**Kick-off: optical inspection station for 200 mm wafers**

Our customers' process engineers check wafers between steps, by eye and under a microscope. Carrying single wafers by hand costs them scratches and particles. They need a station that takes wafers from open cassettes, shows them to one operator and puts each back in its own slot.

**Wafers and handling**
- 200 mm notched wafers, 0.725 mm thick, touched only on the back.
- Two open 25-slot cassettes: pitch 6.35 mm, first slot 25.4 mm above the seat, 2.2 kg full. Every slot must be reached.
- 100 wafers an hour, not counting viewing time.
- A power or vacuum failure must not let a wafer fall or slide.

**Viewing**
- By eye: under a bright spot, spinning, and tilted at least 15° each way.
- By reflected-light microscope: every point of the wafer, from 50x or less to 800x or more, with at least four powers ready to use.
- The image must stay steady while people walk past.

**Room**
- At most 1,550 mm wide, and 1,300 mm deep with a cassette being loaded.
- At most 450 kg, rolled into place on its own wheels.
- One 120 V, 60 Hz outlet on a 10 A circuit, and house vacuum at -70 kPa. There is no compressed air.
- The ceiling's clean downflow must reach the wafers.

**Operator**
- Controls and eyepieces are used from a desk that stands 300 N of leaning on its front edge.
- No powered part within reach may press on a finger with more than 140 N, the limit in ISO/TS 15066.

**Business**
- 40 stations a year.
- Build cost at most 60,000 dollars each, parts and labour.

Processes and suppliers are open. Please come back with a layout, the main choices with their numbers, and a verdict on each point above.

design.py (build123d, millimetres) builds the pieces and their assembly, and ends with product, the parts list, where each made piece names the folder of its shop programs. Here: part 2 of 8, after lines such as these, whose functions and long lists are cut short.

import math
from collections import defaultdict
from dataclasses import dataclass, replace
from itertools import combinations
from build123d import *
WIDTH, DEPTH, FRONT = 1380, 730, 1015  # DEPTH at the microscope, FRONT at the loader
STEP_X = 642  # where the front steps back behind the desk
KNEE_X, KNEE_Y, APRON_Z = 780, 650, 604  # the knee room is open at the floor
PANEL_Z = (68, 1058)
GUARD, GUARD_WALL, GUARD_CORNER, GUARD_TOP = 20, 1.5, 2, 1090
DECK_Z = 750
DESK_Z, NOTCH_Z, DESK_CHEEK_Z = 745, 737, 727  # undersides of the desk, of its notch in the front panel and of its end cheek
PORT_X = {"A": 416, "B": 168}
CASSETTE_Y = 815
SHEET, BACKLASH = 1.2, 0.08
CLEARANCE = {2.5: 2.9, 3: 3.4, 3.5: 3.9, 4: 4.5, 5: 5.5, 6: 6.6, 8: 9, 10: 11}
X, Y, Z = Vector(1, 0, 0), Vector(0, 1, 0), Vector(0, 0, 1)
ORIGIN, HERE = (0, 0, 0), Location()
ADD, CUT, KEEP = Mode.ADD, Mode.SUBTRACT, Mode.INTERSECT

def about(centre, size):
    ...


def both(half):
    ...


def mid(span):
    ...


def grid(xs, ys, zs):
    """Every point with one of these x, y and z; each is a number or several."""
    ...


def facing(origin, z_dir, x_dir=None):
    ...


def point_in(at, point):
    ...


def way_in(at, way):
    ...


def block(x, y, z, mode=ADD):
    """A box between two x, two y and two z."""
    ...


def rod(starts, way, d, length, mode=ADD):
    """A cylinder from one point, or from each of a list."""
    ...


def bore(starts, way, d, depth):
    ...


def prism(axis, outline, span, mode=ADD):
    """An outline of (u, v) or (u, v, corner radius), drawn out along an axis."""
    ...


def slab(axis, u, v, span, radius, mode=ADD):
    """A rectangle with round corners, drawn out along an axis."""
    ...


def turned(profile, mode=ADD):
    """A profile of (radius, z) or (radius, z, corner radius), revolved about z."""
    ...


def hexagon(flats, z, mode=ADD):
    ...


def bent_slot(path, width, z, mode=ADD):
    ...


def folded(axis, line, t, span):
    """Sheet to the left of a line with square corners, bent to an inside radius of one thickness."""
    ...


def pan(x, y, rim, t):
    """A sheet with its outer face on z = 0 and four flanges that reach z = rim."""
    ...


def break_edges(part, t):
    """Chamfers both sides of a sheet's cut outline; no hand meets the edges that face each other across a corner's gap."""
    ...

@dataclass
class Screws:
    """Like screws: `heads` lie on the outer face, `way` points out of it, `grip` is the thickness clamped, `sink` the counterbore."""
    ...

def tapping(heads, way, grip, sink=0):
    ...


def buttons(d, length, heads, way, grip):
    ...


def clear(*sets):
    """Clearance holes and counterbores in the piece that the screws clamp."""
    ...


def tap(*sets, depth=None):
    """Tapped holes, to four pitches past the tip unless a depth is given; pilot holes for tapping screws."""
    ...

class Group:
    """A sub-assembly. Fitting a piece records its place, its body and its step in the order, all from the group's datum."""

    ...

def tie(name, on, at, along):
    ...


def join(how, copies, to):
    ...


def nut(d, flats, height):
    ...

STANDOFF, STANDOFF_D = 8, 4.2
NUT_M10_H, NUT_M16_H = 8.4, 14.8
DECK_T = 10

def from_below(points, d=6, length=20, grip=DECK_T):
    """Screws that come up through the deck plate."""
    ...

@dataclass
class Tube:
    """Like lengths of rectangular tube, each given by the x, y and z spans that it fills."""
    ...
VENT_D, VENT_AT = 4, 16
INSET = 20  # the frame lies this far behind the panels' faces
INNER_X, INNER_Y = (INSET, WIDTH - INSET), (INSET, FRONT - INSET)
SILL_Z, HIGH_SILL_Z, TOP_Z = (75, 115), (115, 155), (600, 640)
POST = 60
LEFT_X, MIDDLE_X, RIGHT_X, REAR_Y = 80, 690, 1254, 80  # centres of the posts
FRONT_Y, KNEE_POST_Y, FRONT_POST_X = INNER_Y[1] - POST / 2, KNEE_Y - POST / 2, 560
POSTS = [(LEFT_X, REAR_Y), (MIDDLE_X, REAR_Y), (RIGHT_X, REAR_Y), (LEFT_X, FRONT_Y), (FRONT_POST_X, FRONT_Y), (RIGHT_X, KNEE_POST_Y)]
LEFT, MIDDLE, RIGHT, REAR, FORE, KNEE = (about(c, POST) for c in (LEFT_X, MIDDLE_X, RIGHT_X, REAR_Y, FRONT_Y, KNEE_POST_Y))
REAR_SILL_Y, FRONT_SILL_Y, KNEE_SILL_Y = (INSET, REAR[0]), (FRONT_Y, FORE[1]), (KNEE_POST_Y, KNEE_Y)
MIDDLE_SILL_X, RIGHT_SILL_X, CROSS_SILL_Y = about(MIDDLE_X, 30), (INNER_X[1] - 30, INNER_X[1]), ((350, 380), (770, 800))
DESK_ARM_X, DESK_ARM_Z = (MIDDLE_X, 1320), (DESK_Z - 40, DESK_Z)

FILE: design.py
FRAME = {
    "Rear low sill": Tube("x", 2, [((INSET, 770), REAR_SILL_Y, SILL_Z)]),
    "Left sill": Tube("y", 2, [((INSET, LEFT[0]), (REAR[0], FORE[1]), SILL_Z)]),
    "Rear high sill": Tube("x", 2, [((666, INNER_X[1]), REAR_SILL_Y, HIGH_SILL_Z)]),
    "Frame post": Tube("z", 3, [(about(x, POST), about(y, POST), (SILL_Z[0], TOP_Z[0])) for x, y in POSTS], vented=True),
    "Front sill": Tube("x", 2, [((LEFT[1], FRONT_POST_X - POST / 2), FRONT_SILL_Y, SILL_Z)]),
    "Front short sill": Tube("x", 2, [((FRONT_POST_X + POST / 2, KNEE_X), FRONT_SILL_Y, SILL_Z)]),
    "Middle sill": Tube("y", 2, [(MIDDLE_SILL_X, (REAR[1], FRONT_Y), SILL_Z)], vented=True),
    "Cross sill": Tube("x", 2, [((LEFT[0], MIDDLE_SILL_X[0]), CROSS_SILL_Y[0], SILL_Z)], vented=True),
    "Power sill": Tube("x", 2, [((LEFT[0], MIDDLE_SILL_X[0]), CROSS_SILL_Y[1], SILL_Z)]),
    "Knee sill": Tube("x", 2, [((MIDDLE_SILL_X[1], KNEE_X), KNEE_SILL_Y, SILL_Z)]),
    "Knee side sill": Tube("y", 2, [((KNEE_X - 30, KNEE_X), (KNEE_Y, FRONT_Y), SILL_Z)]),
    "Right sill": Tube("y", 2, [(RIGHT_SILL_X, (REAR[0], KNEE_Y), HIGH_SILL_Z)]),
    "Sill stub": Tube("x", 2, [((RIGHT[1], RIGHT_SILL_X[0]), KNEE_SILL_Y, HIGH_SILL_Z)], vented=True),
    "Rear top rail": Tube("x", 2, [(INNER_X, REAR, TOP_Z)]),
    "Front top rail": Tube("x", 2, [((INSET, KNEE_X), FORE, TOP_Z)]),
    "Cross top rail": Tube("y", 2, [(x, (REAR[1], FORE[0]), TOP_Z) for x in (LEFT, MIDDLE)], vented=True),
    "Knee top rail": Tube("x", 2, [((MIDDLE[1], INNER_X[1]), KNEE, TOP_Z)]),
    "Right top rail": Tube("y", 2, [((INNER_X[1] - POST, INNER_X[1]), (REAR[1], KNEE[0]), TOP_Z)], vented=True),
    "Guard post": Tube("z", GUARD_WALL, [(about(x, GUARD), about(y, GUARD), (TOP_Z[1], GUARD_TOP - 3))
                                         for x, y in ((30, 65), (1350, 65), (1350, 390), (30, 985), (572, 985))]),
    "Desk prop": Tube("z", 2, [(about(MIDDLE_X, 30), about(y, 40), (TOP_Z[1], DESK_ARM_Z[0])) for y in (770, FRONT_Y)], vented=True),
    "Desk knee": Tube("z", 2, [(about(DESK_ARM_X[1], 30), (KNEE_Y, KNEE_Y + 40), (TOP_Z[0], DESK_ARM_Z[0]))]),
    "Left desk arm": Tube("y", 2, [(about(DESK_ARM_X[0], 30), (DEPTH + 5, FORE[1]), DESK_ARM_Z)]),
    "Right desk arm": Tube("y", 2, [(about(DESK_ARM_X[1], 30), (KNEE_Y, FORE[1]), DESK_ARM_Z)]),
}
GUARD_CORNERS = [(0, 0), (WIDTH, 0), (WIDTH, DEPTH), (STEP_X, DEPTH), (STEP_X, FRONT), (0, FRONT)]
GUARD_SIDES = ["Rear guard rail", "Right guard rail", "Desk guard rail", "Step guard rail", "Front guard rail", "Left guard rail"]
GUARD_AT = {side: facing((*start, GUARD_TOP), Z, Vector(*end) - Vector(*start))
            for side, start, end in zip(GUARD_SIDES, GUARD_CORNERS, GUARD_CORNERS[1:] + GUARD_CORNERS[:1])}
GUARD_MITRES = [1, 1, 1, -1, 1, 1]  # at each corner; -1 marks the inside one
FOOT_PLATE_T, FOOT_STUD_Z = 16, (35, 100)
FOOT_OFFSET = {"Foot plate": 16, "Front foot plate": -44}  # from the post's centre, along y
FOOT_PLATES = [("Front foot plate" if y == FRONT_Y else "Foot plate", x, y) for x, y in POSTS]
CASTOR_REACH, CASTOR_TRAIL = 84, 26  # from the post's face; the wheel sweeps R64 and passes the foot's pad by 5
CASTORS = [Pos(x, y, 0) * Rot(0, 0, turn) for x, y, turn in (  # x points away from the post
    (LEFT[1] + CASTOR_REACH, 100, 0), (RIGHT[0] - CASTOR_REACH, 75, 180), (LEFT[1] + CASTOR_REACH, FRONT_Y - 50, 0), (1300, KNEE[0] - CASTOR_REACH, -90))]
CASTOR_PLATE_T = 12
CASTOR_Z = SILL_Z[1] - CASTOR_PLATE_T
CASTOR_STEM = (16, 15)  # M16, and its length

# The holes that join frame, deck and deck plate are drilled after welding, from one template, which also places the jack sockets.
DECK_TUBE_Z = (670, DECK_Z - DECK_T)
DECK_X, DECK_Y = (45, 615, 1310), (50, 645, 970)  # its edges: the deck is cut back over the knee room
DECK = {
    "Deck rear beam": Tube("x", 3, [((DECK_X[0], DECK_X[2]), (DECK_Y[0], DECK_Y[0] + 40), DECK_TUBE_Z)]),
    "Deck long beam": Tube("y", 5, [((x, x + 40), (DECK_Y[0] + 40, DECK_Y[2] - 40), DECK_TUBE_Z) for x in (DECK_X[0], DECK_X[1] - 40)]),
    "Deck front beam": Tube("x", 3, [(DECK_X[:2], (DECK_Y[2] - 40, DECK_Y[2]), DECK_TUBE_Z)]),
    "Deck knee beam": Tube("x", 3, [(DECK_X[1:], (DECK_Y[1] - 40, DECK_Y[1]), DECK_TUBE_Z)]),
    "Deck short beam": Tube("y", 5, [((x, x + 40), (DECK_Y[0] + 40, DECK_Y[1] - 40), DECK_TUBE_Z) for x in (900, DECK_X[2] - 40)]),
}
DECK_SCREWS = {beam: Screws(5, 10, grid([mid(box[0]) for box in DECK[beam].boxes], ys, DECK_Z), Z, DECK_T, 5.5)
               for beam, ys in (("Deck long beam", (260, 560, 900)), ("Deck short beam", (200, 560)))}
SEAT_T = 8  # tapped seats, welded on the top rails
SEAT_TOP = TOP_Z[1] + SEAT_T
ISOLATOR_H = DECK_TUBE_Z[0] - SEAT_TOP
ISOLATORS = {  # by the top rail that they stand on
    "rear": [Pos(x, 74, SEAT_TOP) for x in (695, 1250)], "cross": [Pos(69, 172, SEAT_TOP) * Rot(0, 0, 90)],
    "front": [Pos(x, 955, SEAT_TOP) for x in (180, 460)], "knee": [Pos(1250, 623, SEAT_TOP)]}
JACKS = [("Rear", 135, 68), ("Rear", 1178, 68), ("Front", 320, 952), ("Knee", 1178, 622)]  # by their rail and beam
JACK_SCREWS = Screws(10, 100, [(x, y, TOP_Z[0]) for _, x, y in JACKS], -Z, TOP_Z[1] - TOP_Z[0], kind="Hex screw")
JACK_BLOCK_T, JACK_SOCKET_T, JACK_GAP = 12, 8, 2  # run up into their sockets, they carry the deck and keep it from shifting in transport
JACK_SOCKET_D = 12
PLUG_HEAD, PLUG_SHANK = 2.5, 12
PLUGGED_ENDS = {"Guard post": 1, "Rear high sill": -1, "Left desk arm": 1, "Right desk arm": 1}
ISOLATOR_BOLTS = Screws(6, 12, grid(both(50), 0, 5), Z, 5)
ISOLATOR_TOP = Screws(8, 90, [(0, 0, DECK_Z - SEAT_TOP)], Z, DECK_Z - DECK_TUBE_Z[0])
CABLE_HOLES = {"feeders": (290, 230), "traverse": (125, 600), "hand lift": (470, 680), "light guide": (520, 140), "bridge": (545, 205),
               "station": (800, 440), "lifts": (800, 350), "spindles": (650, 430)}
CABLE_HOLE_D, CABLE_HOLE_CHAMFER = 50, 1.5
SWITCH_HOLE, SWITCH_HOLE_D = (540, 815), 24
DECK_OUTLINE = [(DECK_X[0], DECK_Y[0]), (DECK_X[2], DECK_Y[0]), (DECK_X[2], DECK_Y[1]), (DECK_X[1], DECK_Y[1], 8), (DECK_X[1], DECK_Y[2]), (DECK_X[0], DECK_Y[2])]
ELEVATOR_OPENINGS = [[(x + dx, CASSETTE_Y + dy, 8) for dx, dy in ((-70, -38), (70, -38), (70, 95), (-70, 95))] for x in PORT_X.values()]
DECK_EYES = [(120, 300), (540, 720), (1230, 300)]  # M10 lifting eyes


def on_isolators(screws, *rows):
    return replace(screws, heads=[point_in(at, head) for row in rows or ISOLATORS for at in ISOLATORS[row] for head in screws.heads])


def make_rear_low_sill():
    return FRAME["Rear low sill"].make(PANELS["Rear loader panel"].keeper_screws)


def make_left_sill():
    return FRAME["Left sill"].make(PANELS["Left panel"].keeper_screws)


def make_rear_high_sill():
    return FRAME["Rear high sill"].make(PANELS["Rear stage panel"].keeper_screws)


def make_frame_post():
    return FRAME["Frame post"].make()


def make_front_sill():
    return FRAME["Front sill"].make(PANELS["Lower front panel"].keeper_screws)


def make_front_short_sill():
    return FRAME["Front short sill"].make()


def make_middle_sill():
    return FRAME["Middle sill"].make()


def make_cross_sill():
    return FRAME["Cross sill"].make()


def make_power_sill():
    return FRAME["Power sill"].make([POWER_PLATE_SCREWS.moved(POWER_AT)])


def make_knee_sill():
    return FRAME["Knee sill"].make()


def make_knee_side_sill():
    return FRAME["Knee side sill"].make([KNEE_SIDE_SCREWS.moved(KNEE_AT)])


def make_right_sill():
    return FRAME["Right sill"].make(PANELS["Right panel"].keeper_screws)


def make_sill_stub():
    return FRAME["Sill stub"].make([KNEE_FOOT_SCREWS.moved(KNEE_AT)])


def make_rear_top_rail():
    return FRAME["Rear top rail"].make([on_isolators(ISOLATOR_BOLTS, "rear")], [JACK_SCREWS])


def make_front_top_rail():
    return FRAME["Front top rail"].make([*PANELS["Upper front panel"].keeper_screws, *PANELS["Lower front panel"].catch_screws,
                                         on_isolators(ISOLATOR_BOLTS, "front")], [JACK_SCREWS])


def make_cross_top_rail():
    return FRAME["Cross top rail"].make([on_isolators(ISOLATOR_BOLTS, "cross")])


def make_knee_top_rail():
    return FRAME["Knee top rail"].make([KNEE_TOP_SCREWS.moved(KNEE_AT), on_isolators(ISOLATOR_BOLTS, "knee")], [JACK_SCREWS])


def make_right_top_rail():
    return FRAME["Right top rail"].make()


def make_guard_post():
    return FRAME["Guard post"].make()


def make_desk_prop():
    return FRAME["Desk prop"].make()


def make_desk_knee():
    return FRAME["Desk knee"].make()


def make_left_desk_arm():
    return FRAME["Left desk arm"].make([DESK_SCREWS.moved(DESK_AT)])


def make_right_desk_arm():
    return FRAME["Right desk arm"].make([DESK_SCREWS.moved(DESK_AT)])


def guard_cuts(side):
    """The length of a guard rail's outer face, and the mitres at its start and end."""
    start, end = ((GUARD_SIDES.index(side) + k) % len(GUARD_SIDES) for k in (0, 1))
    return math.dist(GUARD_CORNERS[start], GUARD_CORNERS[end]), GUARD_MITRES[start], GUARD_MITRES[end]


def guard_rail(side, pilots=(), vented=False):
    (length, start, end), wall = guard_cuts(side), GUARD_WALL
    with BuildPart() as part:
        slab("x", (0, GUARD), (-GUARD, 0), (-GUARD, length + GUARD), GUARD_CORNER)
        slab("x", (wall, GUARD - wall), (wall - GUARD, -wall), (-GUARD, length + GUARD), GUARD_CORNER - wall, CUT)
        prism("z", [(0, 0), (length, 0), (length - end * GUARD, GUARD), (start * GUARD, GUARD)], (-GUARD, 0), KEEP)
        if vented:
            bore((length / 2, GUARD / 2, -GUARD), Z, VENT_D, wall)
        tap(*pilots, *[s.seen_from(GUARD_AT[side]) for panel in PANELS.values() if panel.head == side for s in panel.catch_screws])
    return part.part


def make_rear_guard_rail():
    return guard_rail("Rear guard rail", vented=True)


def make_right_guard_rail():
    return guard_rail("Right guard rail")


def make_desk_guard_rail():
    return guard_rail("Desk guard rail")


def make_step_guard_rail():
    return guard_rail("Step guard rail")


def make_front_guard_rail():
    return guard_rail("Front guard rail", [POST_SADDLE_SCREW.moved(at).seen_from(GUARD_AT["Front guard rail"]) for at in POST_SADDLES_AT])


def make_left_guard_rail():
    return guard_rail("Left guard rail")


def foot_plate(offset):
    with BuildPart() as part:
        slab("z", both(POST / 2), (min(-POST / 2, offset - 18), max(POST / 2, offset + 18)), (-FOOT_PLATE_T, 0), 6)
        bore((0, offset, 0), -Z, 16, FOOT_PLATE_T)  # M16
    return part.part


def make_foot_plate():
    return foot_plate(FOOT_OFFSET["Foot plate"])


def make_front_foot_plate():
    return foot_plate(FOOT_OFFSET["Front foot plate"])


def make_levelling_foot():
    with BuildPart() as part:
        turned([(0, 0), (45, 0, 3), (45, 20, 6), (14, 27), (0, 27)])
    return part.part


def make_levelling_stud():
    with BuildPart() as part:
        hexagon(19, (27, FOOT_STUD_Z[0]))
        rod(Z * FOOT_STUD_Z[0], Z, 16, FOOT_STUD_Z[1] - FOOT_STUD_Z[0])
    return part.part


def make_castor_plate():
    with BuildPart() as part:
        slab("z", (-CASTOR_REACH, 40), both(50), (0, CASTOR_PLATE_T), 3)
        bore(ORIGIN, Z, CASTOR_STEM[0], CASTOR_PLATE_T)
    return part.part


CASTOR_AXLE = (-CASTOR_TRAIL, 0, -63)


def make_castor_stem():
    with BuildPart() as part:
        turned([(0, 0), (15, 0), (15, -3.95), (7, -3.95), (7, -18.05), (10, -18.05), (10, -21), (0, -21)])
        rod(ORIGIN, Z, *CASTOR_STEM)
    return part.part


def make_castor_fork():
    with BuildPart() as part:
        prism("y", [(24, -14), (-22, -14), (-CASTOR_TRAIL - 16, -62, 12), (-CASTOR_TRAIL - 4, -82, 12), (24, -54, 34)], both(20))
        block(both(50), both(16), (-90, -18), CUT)
        turned([(7.03, -4), (28, -4, 2), (31, -18), (7.03, -18)])
        bore(ORIGIN, -Z, 14.06, 18)
        rod(Vector(*CASTOR_AXLE) - Y * 23, Y, 10, 46)
    return part.part


def make_castor_wheel():
    with BuildPart() as part:
        turned([(5.05, -15.9), (12, -15.9), (12, -9), (26, -9), (26, -14), (37.5, -14, 6), (37.5, 14, 6), (26, 14), (26, 9), (12, 9), (12, 15.9), (5.05, 15.9)])
    return part.part


def make_isolator_seat():
    with BuildPart() as part:
        slab("z", both(62), both(19), (-SEAT_T, 0), 3)
        tap(ISOLATOR_BOLTS)
    return part.part


def make_jack_block():
    with BuildPart() as part:
        slab("z", both(18), both(13), (-JACK_BLOCK_T, 0), 3)
        bore(ORIGIN, -Z, JACK_SCREWS.d, JACK_BLOCK_T)  # M10
    return part.part


def make_jack_socket():
    with BuildPart() as part:
        slab("z", both(12), both(12), (-JACK_SOCKET_T, 0), 3)
        bore(ORIGIN, -Z, JACK_SOCKET_D, JACK_SOCKET_T)
    return part.part


def tube_plug(tube):
    u, v = tube.half_section
    with BuildPart() as part:
        slab("z", both(u), both(v), (0, PLUG_HEAD), tube.corner)
        slab("z", both(u - tube.wall), both(v - tube.wall), (-PLUG_SHANK, 0), tube.corner - tube.wall)
        levels = part.edges().group_by(Axis.Z)
        chamfer(levels[0] + levels[-1], 0.8)
        block(both(u - tube.wall - 2), both(v - tube.wall - 2), (-PLUG_SHANK, 0), CUT)
    return part.part


def make_post_plug():
    return tube_plug(FRAME["Guard post"])


def make_sill_plug():
    return tube_plug(FRAME["Rear high sill"])


def make_stand_seat():
    with BuildPart() as part:
        slab("z", both(21), STAND_FOOT_Y, (-SEAT_T, 0), 3)
        tap(STAND_BOLTS)
    return part.part


def make_isolator():
    with BuildPart() as part:
        slab("z", both(62), both(19), (0, 5), 6)
        slab("z", both(38), both(18), (5, 14), 5)
        slab("z", both(41), both(21), (14, ISOLATOR_H), 3)
        clear(ISOLATOR_BOLTS)
        tap(ISOLATOR_TOP, depth=14)
    return part.part


def make_deck_rear_beam():
    return DECK["Deck rear beam"].make(holes=[on_isolators(ISOLATOR_TOP, "rear")])


def make_deck_long_beam():
    return DECK["Deck long beam"].make([DECK_SCREWS["Deck long beam"]], [on_isolators(ISOLATOR_TOP, "cross")])


def make_deck_front_beam():
    return DECK["Deck front beam"].make(holes=[on_isolators(ISOLATOR_TOP, "front")])


def make_deck_knee_beam():
    return DECK["Deck knee beam"].make(holes=[on_isolators(ISOLATOR_TOP, "knee")])


def make_deck_short_beam():
    return DECK["Deck short beam"].make([DECK_SCREWS["Deck short beam"]])


DECK_AT = Pos(0, 0, DECK_Z)


def make_deck_plate():
    def local(screws, datum):
        return screws.moved(datum).seen_from(DECK_AT)

    with BuildPart() as part:
        prism("z", DECK_OUTLINE, (-DECK_T, 0))
        bore([(x, y, 0) for x, y in CABLE_HOLES.values()], -Z, CABLE_HOLE_D, DECK_T)
        bore((*SWITCH_HOLE, 0), -Z, SWITCH_HOLE_D, DECK_T)
        bore([(x, y, 0) for x, y in TILTER_HOLES], -Z, TILTER_HOLE_D, DECK_T)
        chamfer([edge for edge in part.edges().filter_by(GeomType.CIRCLE) if edge.is_closed], CABLE_HOLE_CHAMFER)
        for port, opening in zip(PORT_X, ELEVATOR_OPENINGS):
            prism("z", opening, (-DECK_T, 0), CUT)
            tap(local(ELEVATOR_DECK_SCREWS, ELEVATOR_AT[port]), depth=DECK_T)
            clear(local(from_below([FEEDER_LEG]), FEEDER_AT[port]))
            tap(local(TILTER_DECK_ANCHOR, ELEVATOR_AT[port]), depth=DECK_T)
        bore([(x, y, 0) for x, y in DECK_EYES], -Z, 10, DECK_T)
        clear(local(on_isolators(ISOLATOR_TOP), HERE), local(LOADER_DECK_SCREWS, LOADER_AT), local(from_below(TRAVERSE_LEGS), TRAVERSE_AT),
              local(from_below([EDGE_SENSOR_LEG]), BRIDGE_AT), local(STAGE_DECK_SCREWS, STAGE_AT))
        clear(*[local(screws, HERE) for screws in DECK_SCREWS.values()])
        tap(local(TRAVERSE_DECK_ANCHOR, TRAVERSE_AT), depth=DECK_T)
        tap(local(STATION_DECK_SCREWS, STATION_AT), local(BRIDGE_DECK_SCREWS, BRIDGE_AT), local(SWITCH_DECK_SCREWS, SWITCH_AT), depth=DECK_T)
    return part.part


def weld_tubes(group, tubes):
    """Lays the tubes in the jig and welds each pair that meets on a face."""
    laid = []
    for piece, tube in tubes.items():
        laid += zip(group.put(piece, tube.places, Z, 700), tube.boxes)
    for (a, box_a), (b, box_b) in combinations(laid, 2):
        shared = sorted(min(p[1], q[1]) - max(p[0], q[0]) for p, q in zip(box_a, box_b))
        if shared[0] == 0 and shared[1] > 10:
            join("weld", a, b)


def build_frame(g):
    weld_tubes(g, FRAME)
    for piece, at in GUARD_AT.items():
        g.put(piece, at)
    for a, b in zip(GUARD_SIDES, GUARD_SIDES[1:] + GUARD_SIDES[:1]):
        join("weld", f"{a}-1", f"{b}-1")
    for number, side in enumerate(("Left", "Right", "Right", "Front", "Front"), 1):
        join("weld", f"Guard post-{number}", f"{side} guard rail-1")
    for number, (plate, x, y) in enumerate(FOOT_PLATES, 1):
        join("weld", g.put(plate, Pos(x, y, SILL_Z[0]), -Z), f"Frame post-{number}")
    plates = g.put("Castor plate", [at * Pos(0, 0, CASTOR_Z) for at in CASTORS], -Z)
    for plate, post, sill in zip(plates, (1, 3, 4, 6), ("Rear low", "Rear high", "Front", "Right")):
        join("weld", [f"Frame post-{post}", f"{sill} sill-1"], plate)
    for row, seats in ISOLATORS.items():
        join("weld", g.put("Isolator seat", seats, Z, 500), f"{row.capitalize()} top rail-1")
    for jack_block, (rail, *_) in zip(g.put("Jack block", [Pos(*p) for p in JACK_SCREWS.heads], -Z, 30), JACKS):
        join("weld", jack_block, f"{rail} top rail-1")
    join("weld", g.put("Stand seat", STAND_AT, Z, 500), "Right top rail-1")
    join("weld", ["Desk guard rail-1", "Right desk arm-1"], g.put("Desk wall", WALL_AT, Y, 400))
    join("weld", ["Step guard rail-1", "Desk wall-1"], g.put("Step wall", WALL_AT, -X, 40))
    join("weld", ["Middle sill-1", "Knee sill-1", "Front short sill-1"], g.put("Floor tray", TRAY_AT, Y, 600))
    join("weld", "Cross top rail-2", g.put("Controller shelf", CONTROLLER_AT, X, 100))
    join("weld", "Frame post-5", g.put("Source shelf", SOURCE_AT, Y, 300))
    join("weld", ["Right sill-1", "Frame post-3"], g.put("Supply shelf", LAMP_SUPPLY_AT, [Z * 60, X * 200]))
    join("weld", "Frame post-1", g.put("Board plate", BOARD_PLATE_AT, X, 100))
    join("weld", "Right top rail-1", g.put("Shut off plate", SHUT_OFF_PLATE_AT, Z, 500))
    join("weld", "Rear top rail-1", g.put("Valve plate tab", VALVE_AT, -Y))
    g.earth_stud("frame", "Power sill-1", (440, mid(CROSS_SILL_Y[1]) + 3, SILL_Z[1]), Z, X)


def fit_frame_ties(g):
    under, side, sill = TOP_Z[0], mid(TOP_Z), SILL_Z[1]
    for name, y in (("loader board", 360), ("handler board", 320)):
        g.tie_mount(name, "Cross top rail-1", (LEFT[1], y, side), X, Z, rise=12)
    for name, y, along in (("handler rail", 350, X), ("cord rail", 540, -X), ("mains rail", 572, -X)):
        g.tie_mount(name, "Cross top rail-2", (MIDDLE_X, y, under), -Z, along)
    for name, x in (("feeder rail", 405), ("arm rail", 490)):
        g.tie_mount(name, "Rear top rail-1", (x, REAR[1], side), Y, Z)
    for name, z in zip(("hank out", "hank in"), about(side, 20)):
        g.tie_mount(name, "Rear top rail-1", (320, REAR[1], z), Y, -X, rise=12)
    for name, x in (("switch knee", 1200), ("mains knee", 940)):
        g.tie_mount(name, "Knee top rail-1", (x, KNEE[0], side - 10), -Y, -X)
    g.tie_mount("mapping rail", "Cross top rail-1", (LEFT[1], 275, side), X, Z, rise=7)
    g.tie_mount("cord knee", "Knee top rail-1", (940, KNEE[0], side + 10), -Y, -X)
    g.tie_mount("video knee", "Knee top rail-1", (980, KNEE[0] + 14, TOP_Z[1]), Z, -X, rise=7)
    g.tie_mount("lamp rail", "Right top rail-1", (INNER_X[1] - POST, 255, side), -X, -Z)
    g.tie_mount("stop rail", "Cross top rail-2", (MIDDLE_X, 700, TOP_Z[1]), Z, X, rise=8)
    g.tie_mount("console rail", "Cross top rail-2", (MIDDLE[1], 672, side), X, -Z, rise=7, beyond=[X * 200, Y * 600])
    g.tie_mount("bus post", "Frame post-3", (RIGHT_X, REAR[1], 470), Y, X)
    g.tie_mount("hose rail side", "Right top rail-1", (INNER_X[1] - POST, 282, side), -X, Z, rise=7)
    g.tie_mount("hose post", "Frame post-2", (MIDDLE_X, REAR[1], 580), Y, -X, rise=10)
    for name, tube, at, along in (
            ("supply front", "Middle sill-1", (MIDDLE_X, 520, sill + 6), -Y),
            ("supply rear", "Middle sill-1", (MIDDLE_X, 220, sill + 3.5), -Y),
            ("supply sill", "Rear high sill-1", (930, REAR[0] + 3.5, mid(HIGH_SILL_Z)), X),
            ("bus sill", "Cross sill-1", (580, mid(CROSS_SILL_Y[0]), sill + 6), -X),
            ("lift rail", "Cross top rail-2", (MIDDLE_X, 208, under - 8), Y),
            ("guide rail", "Cross top rail-2", (MIDDLE_X, 460, under - 8), Y),
            ("spindle rail", "Cross top rail-2", (MIDDLE[0] + 12, 185, under - 6), Y),
            ("left rail", "Cross top rail-1", (LEFT[1] - 12, 540, TOP_Z[1] + 6), Y),
            ("hose duct", "Rear top rail-1", point_in(DUCT_AT, (1150, 0, -7.5)), -X),
            ("bus rail", "Right top rail-1", (1348, 234, under - 4), Y),
            ("hose rail", "Right top rail-1", (1318, 215, under - 6), -Y)):
        tie(name, tube, at, along)


def fit_running_gear(g):
    for number, (at, turn) in enumerate(zip(CASTORS, (180, 30, 180, 90)), 1):
        swivel, wheel = f"castor {number}", f"castor {number} wheel"
        castor = Group(swivel, at * Pos(0, 0, CASTOR_Z) * Rot(0, 0, turn))
        castor.unit([("Castor stem", HERE), ("Castor fork", HERE, swivel), ("Castor wheel", facing(CASTOR_AXLE, Y), wheel)])
        castor.joint(swivel, "hinge", "frame", Z * -11, Z)
        castor.joint(wheel, "hinge", swivel, CASTOR_AXLE, Y)
        g.mount(castor, -Z, 120)
    for plate, x, y in FOOT_PLATES:
        foot = Group(f"foot at {x:g}, {y:g}", Pos(x, y + FOOT_OFFSET[plate], 0))
        foot.unit([("Levelling foot", HERE), ("Levelling stud", HERE)])
        foot.put("Nut M16", Pos(0, 0, SILL_Z[0] - FOOT_PLATE_T - NUT_M16_H))
        g.mount(foot, -Z)


def fit_plugs(g):
    for tube, side in PLUGGED_ENDS.items():
        for number, at in enumerate(FRAME[tube].ends(side), 1):
            join("press", g.put("Post plug" if tube == "Guard post" else "Sill plug", at, way_in(at, Z), 20), f"{tube}-{number}")

def fit_deck(g):
    for x, y, z in JACK_SCREWS.heads:
        jack = Group(f"jack at {x:g}, {y:g}", Pos(x, y, 0))
        jack.put(JACK_SCREWS.piece, facing(Z * (DECK_TUBE_Z[0] - JACK_SOCKET_T - JACK_GAP - JACK_SCREWS.length), -Z))
        jack.put("Nut M10", Pos(0, 0, z - JACK_BLOCK_T - NUT_M10_H), Z, JACK_SCREWS.length)
        g.mount(jack, -Z, 90)
    g.put("Isolator", [at for row in ISOLATORS.values() for at in row], Z, 500)
    g.fasten(on_isolators(ISOLATOR_BOLTS))
    deck = Group("deck")
    weld_tubes(deck, DECK)
    for beam, x, y in JACKS:
        join("weld", deck.put("Jack socket", Pos(x, y, DECK_TUBE_Z[0]), -Z), f"Deck {beam.lower()} beam-1")
    deck.earth_stud("deck", "Deck long beam-2", (DECK_X[1] - 20, 760, DECK_TUBE_Z[0]), -Z, -X)
    deck.put("Deck plate", DECK_AT)
    deck.fasten(*DECK_SCREWS.values())
    g.mount(deck, Z, 500)
    g.fasten(on_isolators(ISOLATOR_TOP))
    g.earth_nut("deck")


# ---------------------------------------------------------------- Panels and walls

PANEL_DEPTH = 18
SEAM_X, SEAM_Z = 700, 611
PULL_Z, LOW_PULL_Z = 954, 498
PULL, PULL_HOLE = (74, 39), (68, 33)
KEEPER_H, KEEPER_T = 14, 1.5
KEEPER_SCREWS = tapping(grid(both(24), KEEPER_T, -INSET - 12), Y, KEEPER_T)
CATCH_Y, CATCH, CATCH_PLATE, CATCH_PLATE_T = -41, (26, 14), 56, 2  # the catch lies below the top of its plate
CATCH_SCREWS = {"Catch plate": tapping(grid(both(18), -8, -INSET - CATCH_PLATE_T), -Z, CATCH_PLATE_T),
                "Catch angle": tapping(grid(both(18), -CATCH_PLATE_T, -INSET - 19), -Y, CATCH_PLATE_T)}
PANEL_BOSS = (22.5, CATCH_Y - 4)  # beside a catch; screwed fast from inside, it earths the panel and makes it a fixed guard
PANEL_FLOAT = 5  # the screw's slot takes up the height at which the panel hangs
PANEL_SCREW = Screws(5, 10, [(*PANEL_BOSS, -INSET - CATCH_PLATE_T)], -Z, CATCH_PLATE_T)
HOOK_T, HOOK_W, HOOK_LEG, HOOK_LIP_W = 2, 50, 40, 16  # the heaviest panel, dropped on one hook, bends it with 115 MPa
HOOK_Z, HOOK_DROP, HOOK_SLANT = -INSET - 11, 7, 25  # the lip's inner face; its slant draws the panel home


@dataclass
class Panel:
    """A lift-off panel. `at` lies on the floor under its outer face: x along it, y up, z outward."""
    at: Location
    width: float
    height: tuple
    pulls: list
    hooks: tuple
    sill: float
    catches: tuple
    head: str
    head_z: float = GUARD_TOP - 2
    holder: str = "Catch plate"
    locked: int = 0  # the catch that has the screw beside it
    reach: tuple = (Z * -4, Y * 150)  # the way out for that screw

    @property
    def keeper_places(self):
        return [self.at * Pos(x, self.sill, 0) for x in self.hooks]

    @property
    def keeper_screws(self):
        return [KEEPER_SCREWS.moved(at) for at in self.keeper_places]

    @property
    def catch_places(self):
        return [self.at * Pos(x, self.head_z, 0) for x in self.catches]

    @property
    def catch_screws(self):
        return [CATCH_SCREWS[self.holder].moved(at) for at in self.catch_places]

    def fold(self):
        pan((0, self.width), self.height, -PANEL_DEPTH, SHEET)
        for x, y, _ in self.pulls:
            block(about(x, PULL_HOLE[0] + 0.2), about(y, PULL_HOLE[1] + 0.2), (-SHEET, 0), CUT)


SIDE_START = PANEL_DEPTH + 0.5
PANELS = {
    "Lower front panel": Panel(facing((KNEE_X + 3, FRONT, 0), Y, -X), KNEE_X + 3, (PANEL_Z[0], SEAM_Z - 2), grid((216, 666), LOW_PULL_Z, 0),
                               (310, 620), SILL_Z[1], (325, 600), "Front top rail", TOP_Z[0], "Catch angle", 1, (Z * -60, X * 250)),
    "Upper front panel": Panel(facing((KNEE_X + 3, FRONT, 0), Y, -X), KNEE_X + 3, (SEAM_Z + 2, PANEL_Z[1]), grid((259, 661), PULL_Z + 4, 0),
                               (170, 705), TOP_Z[1], (370, 615), "Front guard rail", reach=(Z * -4, X * -160, Y * 150)),
    "Left panel": Panel(facing((0, FRONT - SIDE_START, 0), -X, -Y), FRONT - 2 * SIDE_START, PANEL_Z, grid((154, 824), PULL_Z, 0),
                        (180, 800), SILL_Z[1], (200, 780), "Left guard rail", locked=1),
    "Right panel": Panel(facing((WIDTH, SIDE_START, 0), X, Y), DEPTH - SIDE_START, PANEL_Z, grid((154, 558), PULL_Z, 0),
                         (70, 540), HIGH_SILL_Z[1], (230, 530), "Right guard rail"),
    "Rear loader panel": Panel(facing(ORIGIN, -Y, X), SEAM_X - 1, PANEL_Z, grid((145, 548), PULL_Z, 0),
                               (140, 530), SILL_Z[1], (135, 526), "Rear guard rail"),
    "Rear stage panel": Panel(facing((SEAM_X + 1, 0, 0), -Y, X), WIDTH - SEAM_X - 1, PANEL_Z, grid((154, 525), PULL_Z, 0),
                              (148, 528), HIGH_SILL_Z[1], (145, 520), "Rear guard rail"),
}
FRONT_WINDOWS = {"Source bezel": ((19, 167), (389, 570)), "Switch bezel": ((130, 171), (274, 321)), "Drive bezel": ((12, 121), (176, 228))}
BEZEL_RIM, BEZEL_T = (2.5, -1.5), 1.5  # outside and inside the window's edge
CARD_HOLDER_T = 2
CARD_HOLDER_AT = PANELS["Upper front panel"].at * Pos(441, 896, 0)

KNEE_AT = Pos(KNEE_X, KNEE_Y, 0)
KNEE_OPENING, KNEE_CORNER = (20, RIGHT[0] + 6 - KNEE_X), 6  # its top and right edges lie on the faces of rail and post
KNEE_TOP_SCREWS = tapping(grid((40, 260, 480), SHEET, mid(TOP_Z)), Y, SHEET)
KNEE_SIDE_SCREWS = tapping(grid(SHEET, (60, 280), mid(SILL_Z)), X, SHEET)
KNEE_FOOT_SCREWS = tapping(grid((516, 538), SHEET, mid(HIGH_SILL_Z)), Y, SHEET)
MAINS_INLET, VACUUM_INLET = (558, SHEET, 200), (524, SHEET, 260)  # with the switch, they are beyond the post and clear of the operator's legs
MAIN_SWITCH_AT, MAIN_SWITCH = facing((542, SHEET, 470), Y, X), (48, 78)  # its side and depth
MAIN_SWITCH_SCREWS = tapping(grid(0, both(30), 4), Z, 4)
UNION_DEPTH = 20

WALL_AT = Pos(STEP_X - 3, DEPTH - 3, DESK_Z)
WALL_H = GUARD_TOP - GUARD - DESK_Z
HATCH_X, HATCH_Z = (206, 540), (148, 312)
HATCH_SCREWS = tapping(grid(about(mid(HATCH_X), 100), SHEET, (HATCH_Z[0] + 7, HATCH_Z[1] - 7)), Y, SHEET)


def plain_panel(name):
    with BuildPart() as part:
        PANELS[name].fold()
        break_edges(part, SHEET)
    return part.part


def make_rear_loader_panel():
    return plain_panel("Rear loader panel")


def make_rear_stage_panel():
    return plain_panel("Rear stage panel")


def make_right_panel():
    return plain_panel("Right panel")


def make_left_panel():
    return plain_panel("Left panel")


def make_lower_front_panel():
    with BuildPart() as part:
        PANELS["Lower front panel"].fold()
        for x, y in FRONT_WINDOWS.values():
            slab("z", x, y, (-SHEET, 0), 1, CUT)
        break_edges(part, SHEET)
    return part.part


def bezel(piece):
    """Covers the cut edge of a window."""
    with BuildPart() as part:
        for grown, mode in zip(BEZEL_RIM, (ADD, CUT)):
            slab("z", *[(low - grown, high + grown) for low, high in FRONT_WINDOWS[piece]], (0, BEZEL_T), 1, mode)
    return part.part


def make_source_bezel():
    return bezel("Source bezel")


def make_switch_bezel():
    return bezel("Switch bezel")


def make_drive_bezel():
    return bezel("Drive bezel")


def make_upper_front_panel():
    """Notched for the desk, with a flange up the side of the notch."""
    notch, bend = KNEE_X + 3 - STEP_X, 2 * SHEET
    with BuildPart() as part:
        PANELS["Upper front panel"].fold()
        block((0, notch + bend + 0.3), (NOTCH_Z, PANEL_Z[1]), (-PANEL_DEPTH, 0), CUT)
        folded("y", [(notch + 10, 0), (notch, 0), (notch, -PANEL_DEPTH)], SHEET, (NOTCH_Z + 2, PANEL_Z[1] - bend - 0.3))
        break_edges(part, SHEET)
    return part.part


def make_pull():
    """Snap-in recessed pull: the fingers hook up behind the deep top bar."""
    w, h = PULL_HOLE[0] / 2, PULL_HOLE[1] / 2
    with BuildPart() as part:
        slab("z", both(PULL[0] / 2), both(PULL[1] / 2), (0, 2.5), 2)
        chamfer(part.edges().group_by(Axis.Z)[-1], 0.8)
        block(both(w), both(h), (-16, 0))
        for side in both(1):
            prism("y", [(side * w, -SHEET), (side * (w + 0.6), -SHEET), (side * w, -6)], both(6))
        block(both(w - 1.5), both(h - 1.5), (-14.5, 0), CUT)
        slab("z", both(w - 2), (1.5 - h, 6), (0, 2.5), 1.5, CUT)
    return part.part


def make_panel_hook():
    """Spot-welded inside the panel; its tapered lip finds the keeper's slot from 3 aside or out"""
    t, top, slant = HOOK_T, KEEPER_H + HOOK_LEG, math.radians(HOOK_SLANT)
    tip = Vector(KEEPER_H - HOOK_DROP, HOOK_Z - HOOK_DROP * math.tan(slant))
    back, knee = tip + Vector(math.sin(slant), -math.cos(slant)) * t, HOOK_Z - t * math.tan(math.pi / 4 - slant / 2)
    with BuildPart() as part:
        prism("x", [(top, -SHEET), (KEEPER_H, -SHEET, 2 * t), (KEEPER_H, HOOK_Z, t), (tip.X, tip.Y), (back.X, back.Y),
                    (KEEPER_H + t, knee, 2 * t), (KEEPER_H + t, -SHEET - t, t), (top, -SHEET - t)], both(HOOK_W / 2))
        for side in both(1):  # the shoulders lie over the keeper's legs
            prism("y", [(side * x, z) for x, z in ((HOOK_W / 2, -INSET + 4), (HOOK_W, -INSET + 4), (HOOK_W, 2 * HOOK_Z), (HOOK_LIP_W / 2, 2 * HOOK_Z),
                                                   (HOOK_LIP_W / 2, HOOK_Z + 4), (HOOK_LIP_W, HOOK_Z + 4))], (0, top), CUT)
        with Locations(*[facing((side * HOOK_LIP_W / 2, tip.X, tip.Y), (0, *tuple(back - tip)[:2]), X) * Rot(0, 0, 45) for side in both(1)]):
            Box(5, 5, 4 * t, mode=CUT)
    return part.part


def make_panel_boss():
    with BuildPart() as part:
        slab("z", both(8), (-26, 8), (-SHEET - 2, -SHEET), 4)
        rod(Z * -SHEET, -Z, 8, INSET - SHEET)
        bore(Z * -INSET, Z, PANEL_SCREW.d, 11)
    return part.part


def make_panel_keeper():
    with BuildPart() as part:
        under = KEEPER_H - KEEPER_T
        folded("z", [(-30, 0), (-15, 0), (-15, under), (15, under), (15, 0), (30, 0)], KEEPER_T, (-INSET - 22, -INSET - 2))
        block(both(HOOK_LIP_W / 2 + 0.5), (under, KEEPER_H), (HOOK_Z - 6, HOOK_Z + 1), CUT)
        clear(KEEPER_SCREWS)
    return part.part


def cut_catch_hole():
    block(about(0, CATCH[0] + 0.2), about(CATCH_Y, CATCH[1] + 0.2), (-INSET - CATCH_PLATE_T, -INSET), CUT)
    bent_slot([(PANEL_BOSS[0], y) for y in about(PANEL_BOSS[1], PANEL_FLOAT)], CLEARANCE[PANEL_SCREW.d], (-INSET - CATCH_PLATE_T, -INSET), CUT)


def make_catch_plate():
    with BuildPart() as part:
        slab("z", both(CATCH_PLATE / 2), (-CATCH_PLATE, 0), (-INSET - CATCH_PLATE_T, -INSET), 2)
        cut_catch_hole()
        clear(CATCH_SCREWS["Catch plate"])
    return part.part


def make_catch_angle():
    """Hangs under the front top rail"""
    with BuildPart() as part:
        folded("x", [(0, -INSET - 28), (0, -INSET), (-CATCH_PLATE, -INSET)], CATCH_PLATE_T, both(CATCH_PLATE / 2))
        cut_catch_hole()
        clear(CATCH_SCREWS["Catch angle"])
    return part.part


def make_magnet_catch():
    """Two barbed wings snap behind the plate; the pole pieces stand out of its face."""
    half, back = CATCH[0] / 2, -INSET - CATCH_PLATE_T
    with BuildPart() as part:
        slab("z", both(half + 4), about(CATCH_Y, CATCH[1] + 4), (-INSET, 2 - INSET), 2)
        block(both(half), about(CATCH_Y, CATCH[1]), (back, -SHEET - 1))
        for side in both(1):
            block(both(half - 2), about(CATCH_Y + 4 * side, 2), (-SHEET - 1, -SHEET))
            prism("y", [(side * (half - 1.2), back), (side * (half + 0.6), back), (side * half, back - 4), (side * (half - 1.2), back - 4)], about(CATCH_Y, 8))
    return part.part


def make_card_holder():
    with BuildPart() as part:
        folded("x", [(14, 10), (0, 10), (0, 0), (30, 0)], CARD_HOLDER_T, both(65))
    return part.part


def make_knee_panel():
    """Side and apron of the knee room and the strip that takes the services, with a return beside the front panels."""
    arm = DESK_ARM_X[1] - KNEE_X
    with BuildPart() as part:
        folded("z", [(20, FORE[1] - KNEE_Y + 1), (0, FORE[1] - KNEE_Y + 1), (0, 0), (INNER_X[1] - KNEE_X, 0)], SHEET, (PANEL_Z[0], DESK_Z - 2))
        block(about(arm, 34), both(5), (TOP_Z[0] - 2, DESK_Z), CUT)
        slab("y", KNEE_OPENING, (0, APRON_Z), both(5), KNEE_CORNER, CUT)
        block((mid(KNEE_OPENING), WIDTH), both(5), (0, HIGH_SILL_Z[0]), CUT)
        bore([MAINS_INLET, VACUUM_INLET], -Y, 16.2, SHEET)
        slab("y", *[about(c, MAIN_SWITCH[0] + 0.5) for c in (MAIN_SWITCH_AT.position.X, MAIN_SWITCH_AT.position.Z)], both(5), 3, CUT)
        tap(MAIN_SWITCH_SCREWS.moved(MAIN_SWITCH_AT))
        clear(KNEE_TOP_SCREWS, KNEE_SIDE_SCREWS, KNEE_FOOT_SCREWS)
        break_edges(part, SHEET)
    return part.part


def make_edge_trim():
    """Covers the one free edge of the knee opening"""
    edge, z = KNEE_OPENING[0], (PANEL_Z[0], APRON_Z - KNEE_CORNER)
    with BuildPart() as part:
        slab("z", (edge - 8, edge + 2.5), about(SHEET / 2, 6.5), z, 2.5)
        block((edge - 8, edge), (0, SHEET), z, CUT)
    return part.part


def make_main_switch():
    """Its terminals are shrouded, for they stay live."""
    side, depth = MAIN_SWITCH
    with BuildPart() as part:
        slab("z", both(30), both(36), (0, 4), 4)
        slab("z", both(side / 2), both(side / 2), (-depth, 0), 3)
        bore(Z * 4, -Z, 8.1, 20)
        clear(MAIN_SWITCH_SCREWS)
    return part.part


def make_main_switch_handle():
    with BuildPart() as part:
        turned([(0, -15), (4, -15), (4, 4.1), (22, 4.1), (21, 12), (0, 12)])
        slab("z", both(5), both(20), (12, 28), 3)
        bore((-5, 12, 20), X, 7, 10)  # for a padlock
    return part.part


def make_desk_wall():
    with BuildPart() as part:
        folded("x", [(KNEE_Y - DEPTH + 5, 0), (0, 0), (0, WALL_H)], SHEET, (-SHEET, INNER_X[1] - STEP_X + 3))
        slab("y", (HATCH_X[0] + 14, HATCH_X[1] - 14), (HATCH_Z[0] + 14, HATCH_Z[1] - 14), (-SHEET, 0), 6, CUT)
        tap(HATCH_SCREWS)
        bore(DRIVER_SCREWS.moved(STAGE_BOARD_AT).seen_from(WALL_AT).at_depth(0), Y, STANDOFF_D, 12)
    return part.part


def make_step_wall():
    with BuildPart() as part:
        block((-SHEET, 0), (0, FORE[1] - DEPTH + 3), (0, WALL_H))
    return part.part


def make_hatch():
    with BuildPart() as part:
        slab("y", HATCH_X, HATCH_Z, (0, SHEET), 10)
        clear(HATCH_SCREWS)
        break_edges(part, SHEET)
    return part.part


def make_cable_gland():
    with BuildPart() as part:
        turned([(4, -8), (8, -8), (8, 0), (7.6, 0), (7.6, 5.5), (10.6, 5.5), (10.6, 19), (7.6, 25), (4, 25)])
        hexagon(19, (0, 3.5))
        bore(ORIGIN, Z, 8, 4)
    return part.part


def make_bulkhead_union():
    with BuildPart() as part:
        turned([(3, -UNION_DEPTH), (8, -UNION_DEPTH), (8, 0), (6.5, 0), (6.5, 14), (3, 14)])
        hexagon(19, (0, 5))
        bore(ORIGIN, Z, 6, 5)
    return part.part


def make_gland_nut():
    return nut(16, 20, 4)


def fit_panel_hardware(g):
    for panel in PANELS.values():
        out = way_in(panel.at, Z)
        g.put("Panel keeper", panel.keeper_places, out)
        g.fasten(*panel.keeper_screws)
        holders = g.put(panel.holder, panel.catch_places, [Z * -20, out * 60])
        g.fasten(*panel.catch_screws)
        for catch, holder in zip(g.put("Magnet catch", panel.catch_places, out), holders):
            join("snap", catch, holder)


def fit_knee_panel(g):
    knee = Group("knee panel", KNEE_AT)
    sheet = knee.put("Knee panel")
    join("clamp", knee.put("Edge trim", HERE, X, 20), sheet)
    knee.put("Cable gland", facing(MAINS_INLET, Y), Y)
    knee.put("Bulkhead union", facing(VACUUM_INLET, Y), Y)
    knee.put("Gland nut", [facing(Vector(*p) - Y * SHEET, -Y) for p in (MAINS_INLET, VACUUM_INLET)], -Y)
    switch = knee.unit([("Main switch", MAIN_SWITCH_AT), ("Main switch handle", MAIN_SWITCH_AT, "main switch")], Y, 90)
    knee.fasten(MAIN_SWITCH_SCREWS.moved(MAIN_SWITCH_AT))
    knee.joint("main switch", "hinge", "frame", MAIN_SWITCH_AT.position, Y, (0, 90), holds_by=switch)
    g.mount(knee, Y, 450)
    g.fasten(*[s.moved(KNEE_AT) for s in (KNEE_TOP_SCREWS, KNEE_SIDE_SCREWS, KNEE_FOOT_SCREWS)])
    g.put("Hatch", WALL_AT, Y)
    g.fasten(HATCH_SCREWS.moved(WALL_AT))


def hang_panels(g):
    for number, (piece, panel) in enumerate(PANELS.items()):
        sub = Group(piece.lower(), panel.at)
        sheet = sub.put(piece)
        hooks = sub.put("Panel hook", [Pos(x, panel.sill, 0) for x in panel.hooks], -Z)
        lock = panel.catch_places[panel.locked]
        join("weld", [*hooks, sub.put("Panel boss", panel.at.inverse() * lock * Pos(*PANEL_BOSS), -Z)], sheet)
        join("snap", sub.put("Pull", [Pos(*p) for p in panel.pulls]), sheet)
        for k in (2 * number + 1, 2 * number + 2):
            join("magnet", sheet, f"Magnet catch-{k}")
        g.mount(sub, [Z * 7.5, way_in(panel.at, Z) * 80])
        g.fasten(PANEL_SCREW.moved(lock), beyond=[way_in(lock, move) for move in panel.reach])
    join("glue", [g.put(piece, PANELS["Lower front panel"].at, Y, 80) for piece in FRONT_WINDOWS], "Lower front panel-1")
    join("glue", g.put("Card holder", CARD_HOLDER_AT, Y), "Upper front panel-1")


# ---------------------------------------------------------------- Desk and console

DESK_AT = Pos(STEP_X + 2, DEPTH + 1, DESK_Z)
DESK_T, DESK_SLOPE, DESK_OVERHANG = 1.5, 5, 52
DESK_W, DESK_D, DESK_H = WIDTH - STEP_X - 2 - DESK_T, 320, 80
SLOPE_AT = Pos(0, 0, DESK_H) * Rot(-DESK_SLOPE, 0, 0)  # on the desk top, at its rear corner by the loader
SLOPE_D = DESK_D / math.cos(math.radians(DESK_SLOPE))
DESK_SCREWS = tapping(grid([x - STEP_X - 2 for x in DESK_ARM_X], (60, 135), DESK_T), Z, DESK_T)
CONSOLE_X, CONSOLE_Y, CONSOLE_T = (22, DESK_W - 22), (12, 164), 3
CONSOLE_SCREWS = tapping(grid((29, DESK_W / 2, DESK_W - 29), (19, 157), CONSOLE_T), Z, CONSOLE_T)
MACRO_PANEL_X, MACRO_PANEL_Y, MACRO_PANEL_Z = (34, 145), (22, 161), (CONSOLE_T, 2 * CONSOLE_T)  # the macro controls have a plate of their own
MACRO_PANEL_SCREWS = buttons(3, 6, grid(about(mid(MACRO_PANEL_X), 102), (36, 142), MACRO_PANEL_Z[1]), Z, CONSOLE_T)
JOYSTICKS = [(240, 48, CONSOLE_T), (114, 130, MACRO_PANEL_Z[1])]  # stage, macro
DIALS = [(174, 44, 0), *[(x, y, CONSOLE_T) for x, y in ((116, 38), (74, 38), (116, 66), (116, 94))]]  # lamp, then the macro settings
RED_KEYS = [(286, 38, CONSOLE_T), (680, 60, CONSOLE_T)]  # end of cycle, power on
EMERGENCY_OFF = (650, 125, CONSOLE_T)
FOCUS_WHEEL, FOCUS_WHEEL_D, ENCODER_DEPTH = (530, 110, 0), 56, 14  # under the hand that is not on the joystick; 100 um a turn, 0.2 a count
KEY_PITCH = 19
KNOB_SKIRT = CONSOLE_T + 0.5
KNOB_BORE = [(0, 18), (3, 18), (3, 6.5), (7, 6.5), (7, KNOB_SKIRT)]
KEYPADS = {"Key strip": ((66, 104, CONSOLE_T), 1), "Keypad": ((360, 104, 0), 8)}  # place, columns
JOYSTICK_SCREWS = buttons(3, 6, grid(both(18), 0, 3), Z, 3)
JOYSTICK_DEPTH, DIAL_DEPTH, KEYPAD_DEPTH, RED_KEY_DEPTH, EMERGENCY_OFF_DEPTH = 32, 10, 8, 24, 28
ARM_REST_X, ARM_REST_Y, ARM_REST_Z, ARM_REST_EDGE = (2, DESK_W - 2), (CONSOLE_Y[1] + 1, SLOPE_D + 10), (-11, 14), 10
TONGUE_X, TONGUE_Y = (146, 272), 76  # it reaches over the console toward the stage joystick
ARM_REST_SCREWS = tapping(grid((32, DESK_W - 32), 240, ARM_REST_Z[1]), Z, ARM_REST_Z[1], 10)
TONGUE_SCREW = tapping([(mid(TONGUE_X), 108, ARM_REST_Z[1])], Z, ARM_REST_Z[1] - CONSOLE_T, 7)
BOARD_T, BOARD_CORNER, BOARD_HOLE_D = 1.6, 2, 3.2
CONSOLE_BOARD, CONSOLE_BOARD_AT = (110, 60), facing((209, 115, CONSOLE_T - STANDOFF), -Z, X)  # it hangs under the arm rest's tongue
CONSOLE_BOARD_SCREWS = buttons(3, 6, grid(both(50), both(25), BOARD_T), Z, BOARD_T)
KEY_ROWS = [f"ROW{k}" for k in range(1, 5)]
CONSOLE_PLUGS = {  # the nets of each pin: dials, joysticks, end-of-cycle key, key strip, keypad, USB, focus wheel
    **{f"J{k}": ["+5V", f"DIAL{k}", "GND"] for k in range(1, 6)}, **{f"J{5 + k}": ["+5V", f"X{k}", f"Y{k}", "GND"] for k in (1, 2)},
    "J8": ["CYCLE", "GND"], "J9": [*KEY_ROWS, "COL9"], "J10": [*KEY_ROWS, *[f"COL{k}" for k in range(1, 9)]], "J11": ["+5V", "USB_DM", "USB_DP", "GND", "GND"],
    "J12": ["+5V", "FOCUS_A", "FOCUS_B", "GND"]}
DESK_HOLE, DESK_HOLE_D = (100, 60, 0), 30  # the console's cables drop into the cabinet


def keypad_screws(columns):
    return buttons(3, 8, grid(both(columns * KEY_PITCH / 2 + 7), 0, CONSOLE_T), Z, CONSOLE_T)


def make_desk_tray():
    with BuildPart() as part:
        pan((0, DESK_W), (0, DESK_D - DESK_OVERHANG), DESK_H, DESK_T)
        split(bisect_by=Plane(SLOPE_AT).offset(-DESK_T), keep=Keep.BOTTOM)
        bore(DESK_HOLE, Z, DESK_HOLE_D, DESK_T)
        clear(DESK_SCREWS)
    return part.part


def make_desk_cheek():
    low, fall = DESK_CHEEK_Z - DESK_Z, DESK_D * math.tan(math.radians(DESK_SLOPE))
    with BuildPart() as part:
        prism("x", [(0, low), (DESK_D, low, 3), (DESK_D, DESK_H - fall, 3), (0, DESK_H)], (DESK_W, DESK_W + DESK_T))
        break_edges(part, DESK_T)
    return part.part


def make_desk_top():
    with BuildPart() as part:
        slab("z", (0, DESK_W), (0, SLOPE_D), (-DESK_T, 0), 3)
        slab("z", (CONSOLE_X[0] + 13, CONSOLE_X[1] - 13), (CONSOLE_Y[0] + 13, CONSOLE_Y[1] - 13), (-DESK_T, 0), 3, CUT)
        tap(CONSOLE_SCREWS, ARM_REST_SCREWS)
    return part.part


def cut_control_holes(joystick, dials, keys):
    place, columns = KEYPADS[keys]
    bore(joystick, -Z, 28, CONSOLE_T)
    tap(JOYSTICK_SCREWS.moved(Pos(*joystick)))
    bore(dials, Z, 7.2, CONSOLE_T)
    slab("z", about(place[0], columns * KEY_PITCH + 1), about(place[1], 4 * KEY_PITCH + 1), (place[2], place[2] + CONSOLE_T), 1, CUT)
    clear(keypad_screws(columns).moved(Pos(*place)))


def make_console_plate():
    with BuildPart() as part:
        slab("z", CONSOLE_X, CONSOLE_Y, (0, CONSOLE_T), 3)
        slab("z", (MACRO_PANEL_X[0] + 9, MACRO_PANEL_X[1] - 9), (MACRO_PANEL_Y[0] + 6, MACRO_PANEL_Y[1] - 13), (0, CONSOLE_T), 3, CUT)
        cut_control_holes(JOYSTICKS[0], [DIALS[0], FOCUS_WHEEL], "Keypad")
        bore([*RED_KEYS, EMERGENCY_OFF], -Z, 16.2, CONSOLE_T)
        bore(CONSOLE_BOARD_SCREWS.moved(CONSOLE_BOARD_AT).at_depth(0), Z, STANDOFF_D, 12)
        clear(CONSOLE_SCREWS)
        tap(MACRO_PANEL_SCREWS, TONGUE_SCREW)
        break_edges(part, CONSOLE_T)
    return part.part


def make_macro_panel():
    with BuildPart() as part:
        slab("z", MACRO_PANEL_X, MACRO_PANEL_Y, MACRO_PANEL_Z, 3)
        cut_control_holes(JOYSTICKS[1], DIALS[1:], "Key strip")
        clear(MACRO_PANEL_SCREWS)
    return part.part


def make_arm_rest():
    """Its lip hangs over the desk's front edge."""
    (left, right), (rear, front), low = ARM_REST_X, ARM_REST_Y, ARM_REST_Z[0]
    tongue = [(TONGUE_X[0], rear, 8), (TONGUE_X[0], TONGUE_Y, 16), (TONGUE_X[1], TONGUE_Y, 16), (TONGUE_X[1], rear, 8)]
    with BuildPart() as part:
        prism("z", [(left, rear, 16), *tongue, (right, rear, 16), (right, front, 12), (left, front, 12)], ARM_REST_Z)
        fillet(part.edges().group_by(Axis.Z)[-1], ARM_REST_EDGE)
        block(ARM_REST_X, (TONGUE_Y, SLOPE_D + 2), (low, 0), CUT)
        block(ARM_REST_X, (TONGUE_Y, rear + 4), (0, CONSOLE_T), CUT)
        clear(ARM_REST_SCREWS, TONGUE_SCREW)
    return part.part


def make_joystick():
    with BuildPart() as part:
        turned([(0, -JOYSTICK_DEPTH), (13.5, -JOYSTICK_DEPTH), (13.5, 0), (23, 0), (23, 3), (13, 3), (9, 10), (3, 13), (3, 20), (6.5, 32), (5, 52, 3), (0, 52)])
        clear(JOYSTICK_SCREWS)
    return part.part


def make_potentiometer():
    with BuildPart() as part:
        turned([(0, -DIAL_DEPTH), (8.5, -DIAL_DEPTH), (8.5, 0), (3.5, 0), (3.5, 6), (3, 6), (3, 18), (0, 18)])
    return part.part


def make_potentiometer_nut():
    return nut(7, 10, 2)


def make_dial_knob():
    with BuildPart() as part:
        turned([(11, KNOB_SKIRT), (11, 10, 1), (9, 10), (9, 14, 1), (6, 14), (5.5, 25, 1.5), (0, 25), *KNOB_BORE])
    return part.part


def make_lamp_knob():
    with BuildPart() as part:
        turned([(8, KNOB_SKIRT), (6.5, 22, 1.5), (0, 22), *KNOB_BORE])
    return part.part


def make_focus_encoder():
    with BuildPart() as part:
        slab("z", both(11), both(11), (-ENCODER_DEPTH, 0), 2)
        turned([(0, 0), (3.5, 0), (3.5, 6), (3, 6), (3, 18), (0, 18)])
    return part.part


def make_focus_wheel():
    r = FOCUS_WHEEL_D / 2
    with BuildPart() as part:
        turned([(r, KNOB_SKIRT), (r, 22, 2), (0, 22), *KNOB_BORE])
        bore((r - 12, 0, 22), -Z, 14, 1.5)  # for a fingertip
    return part.part
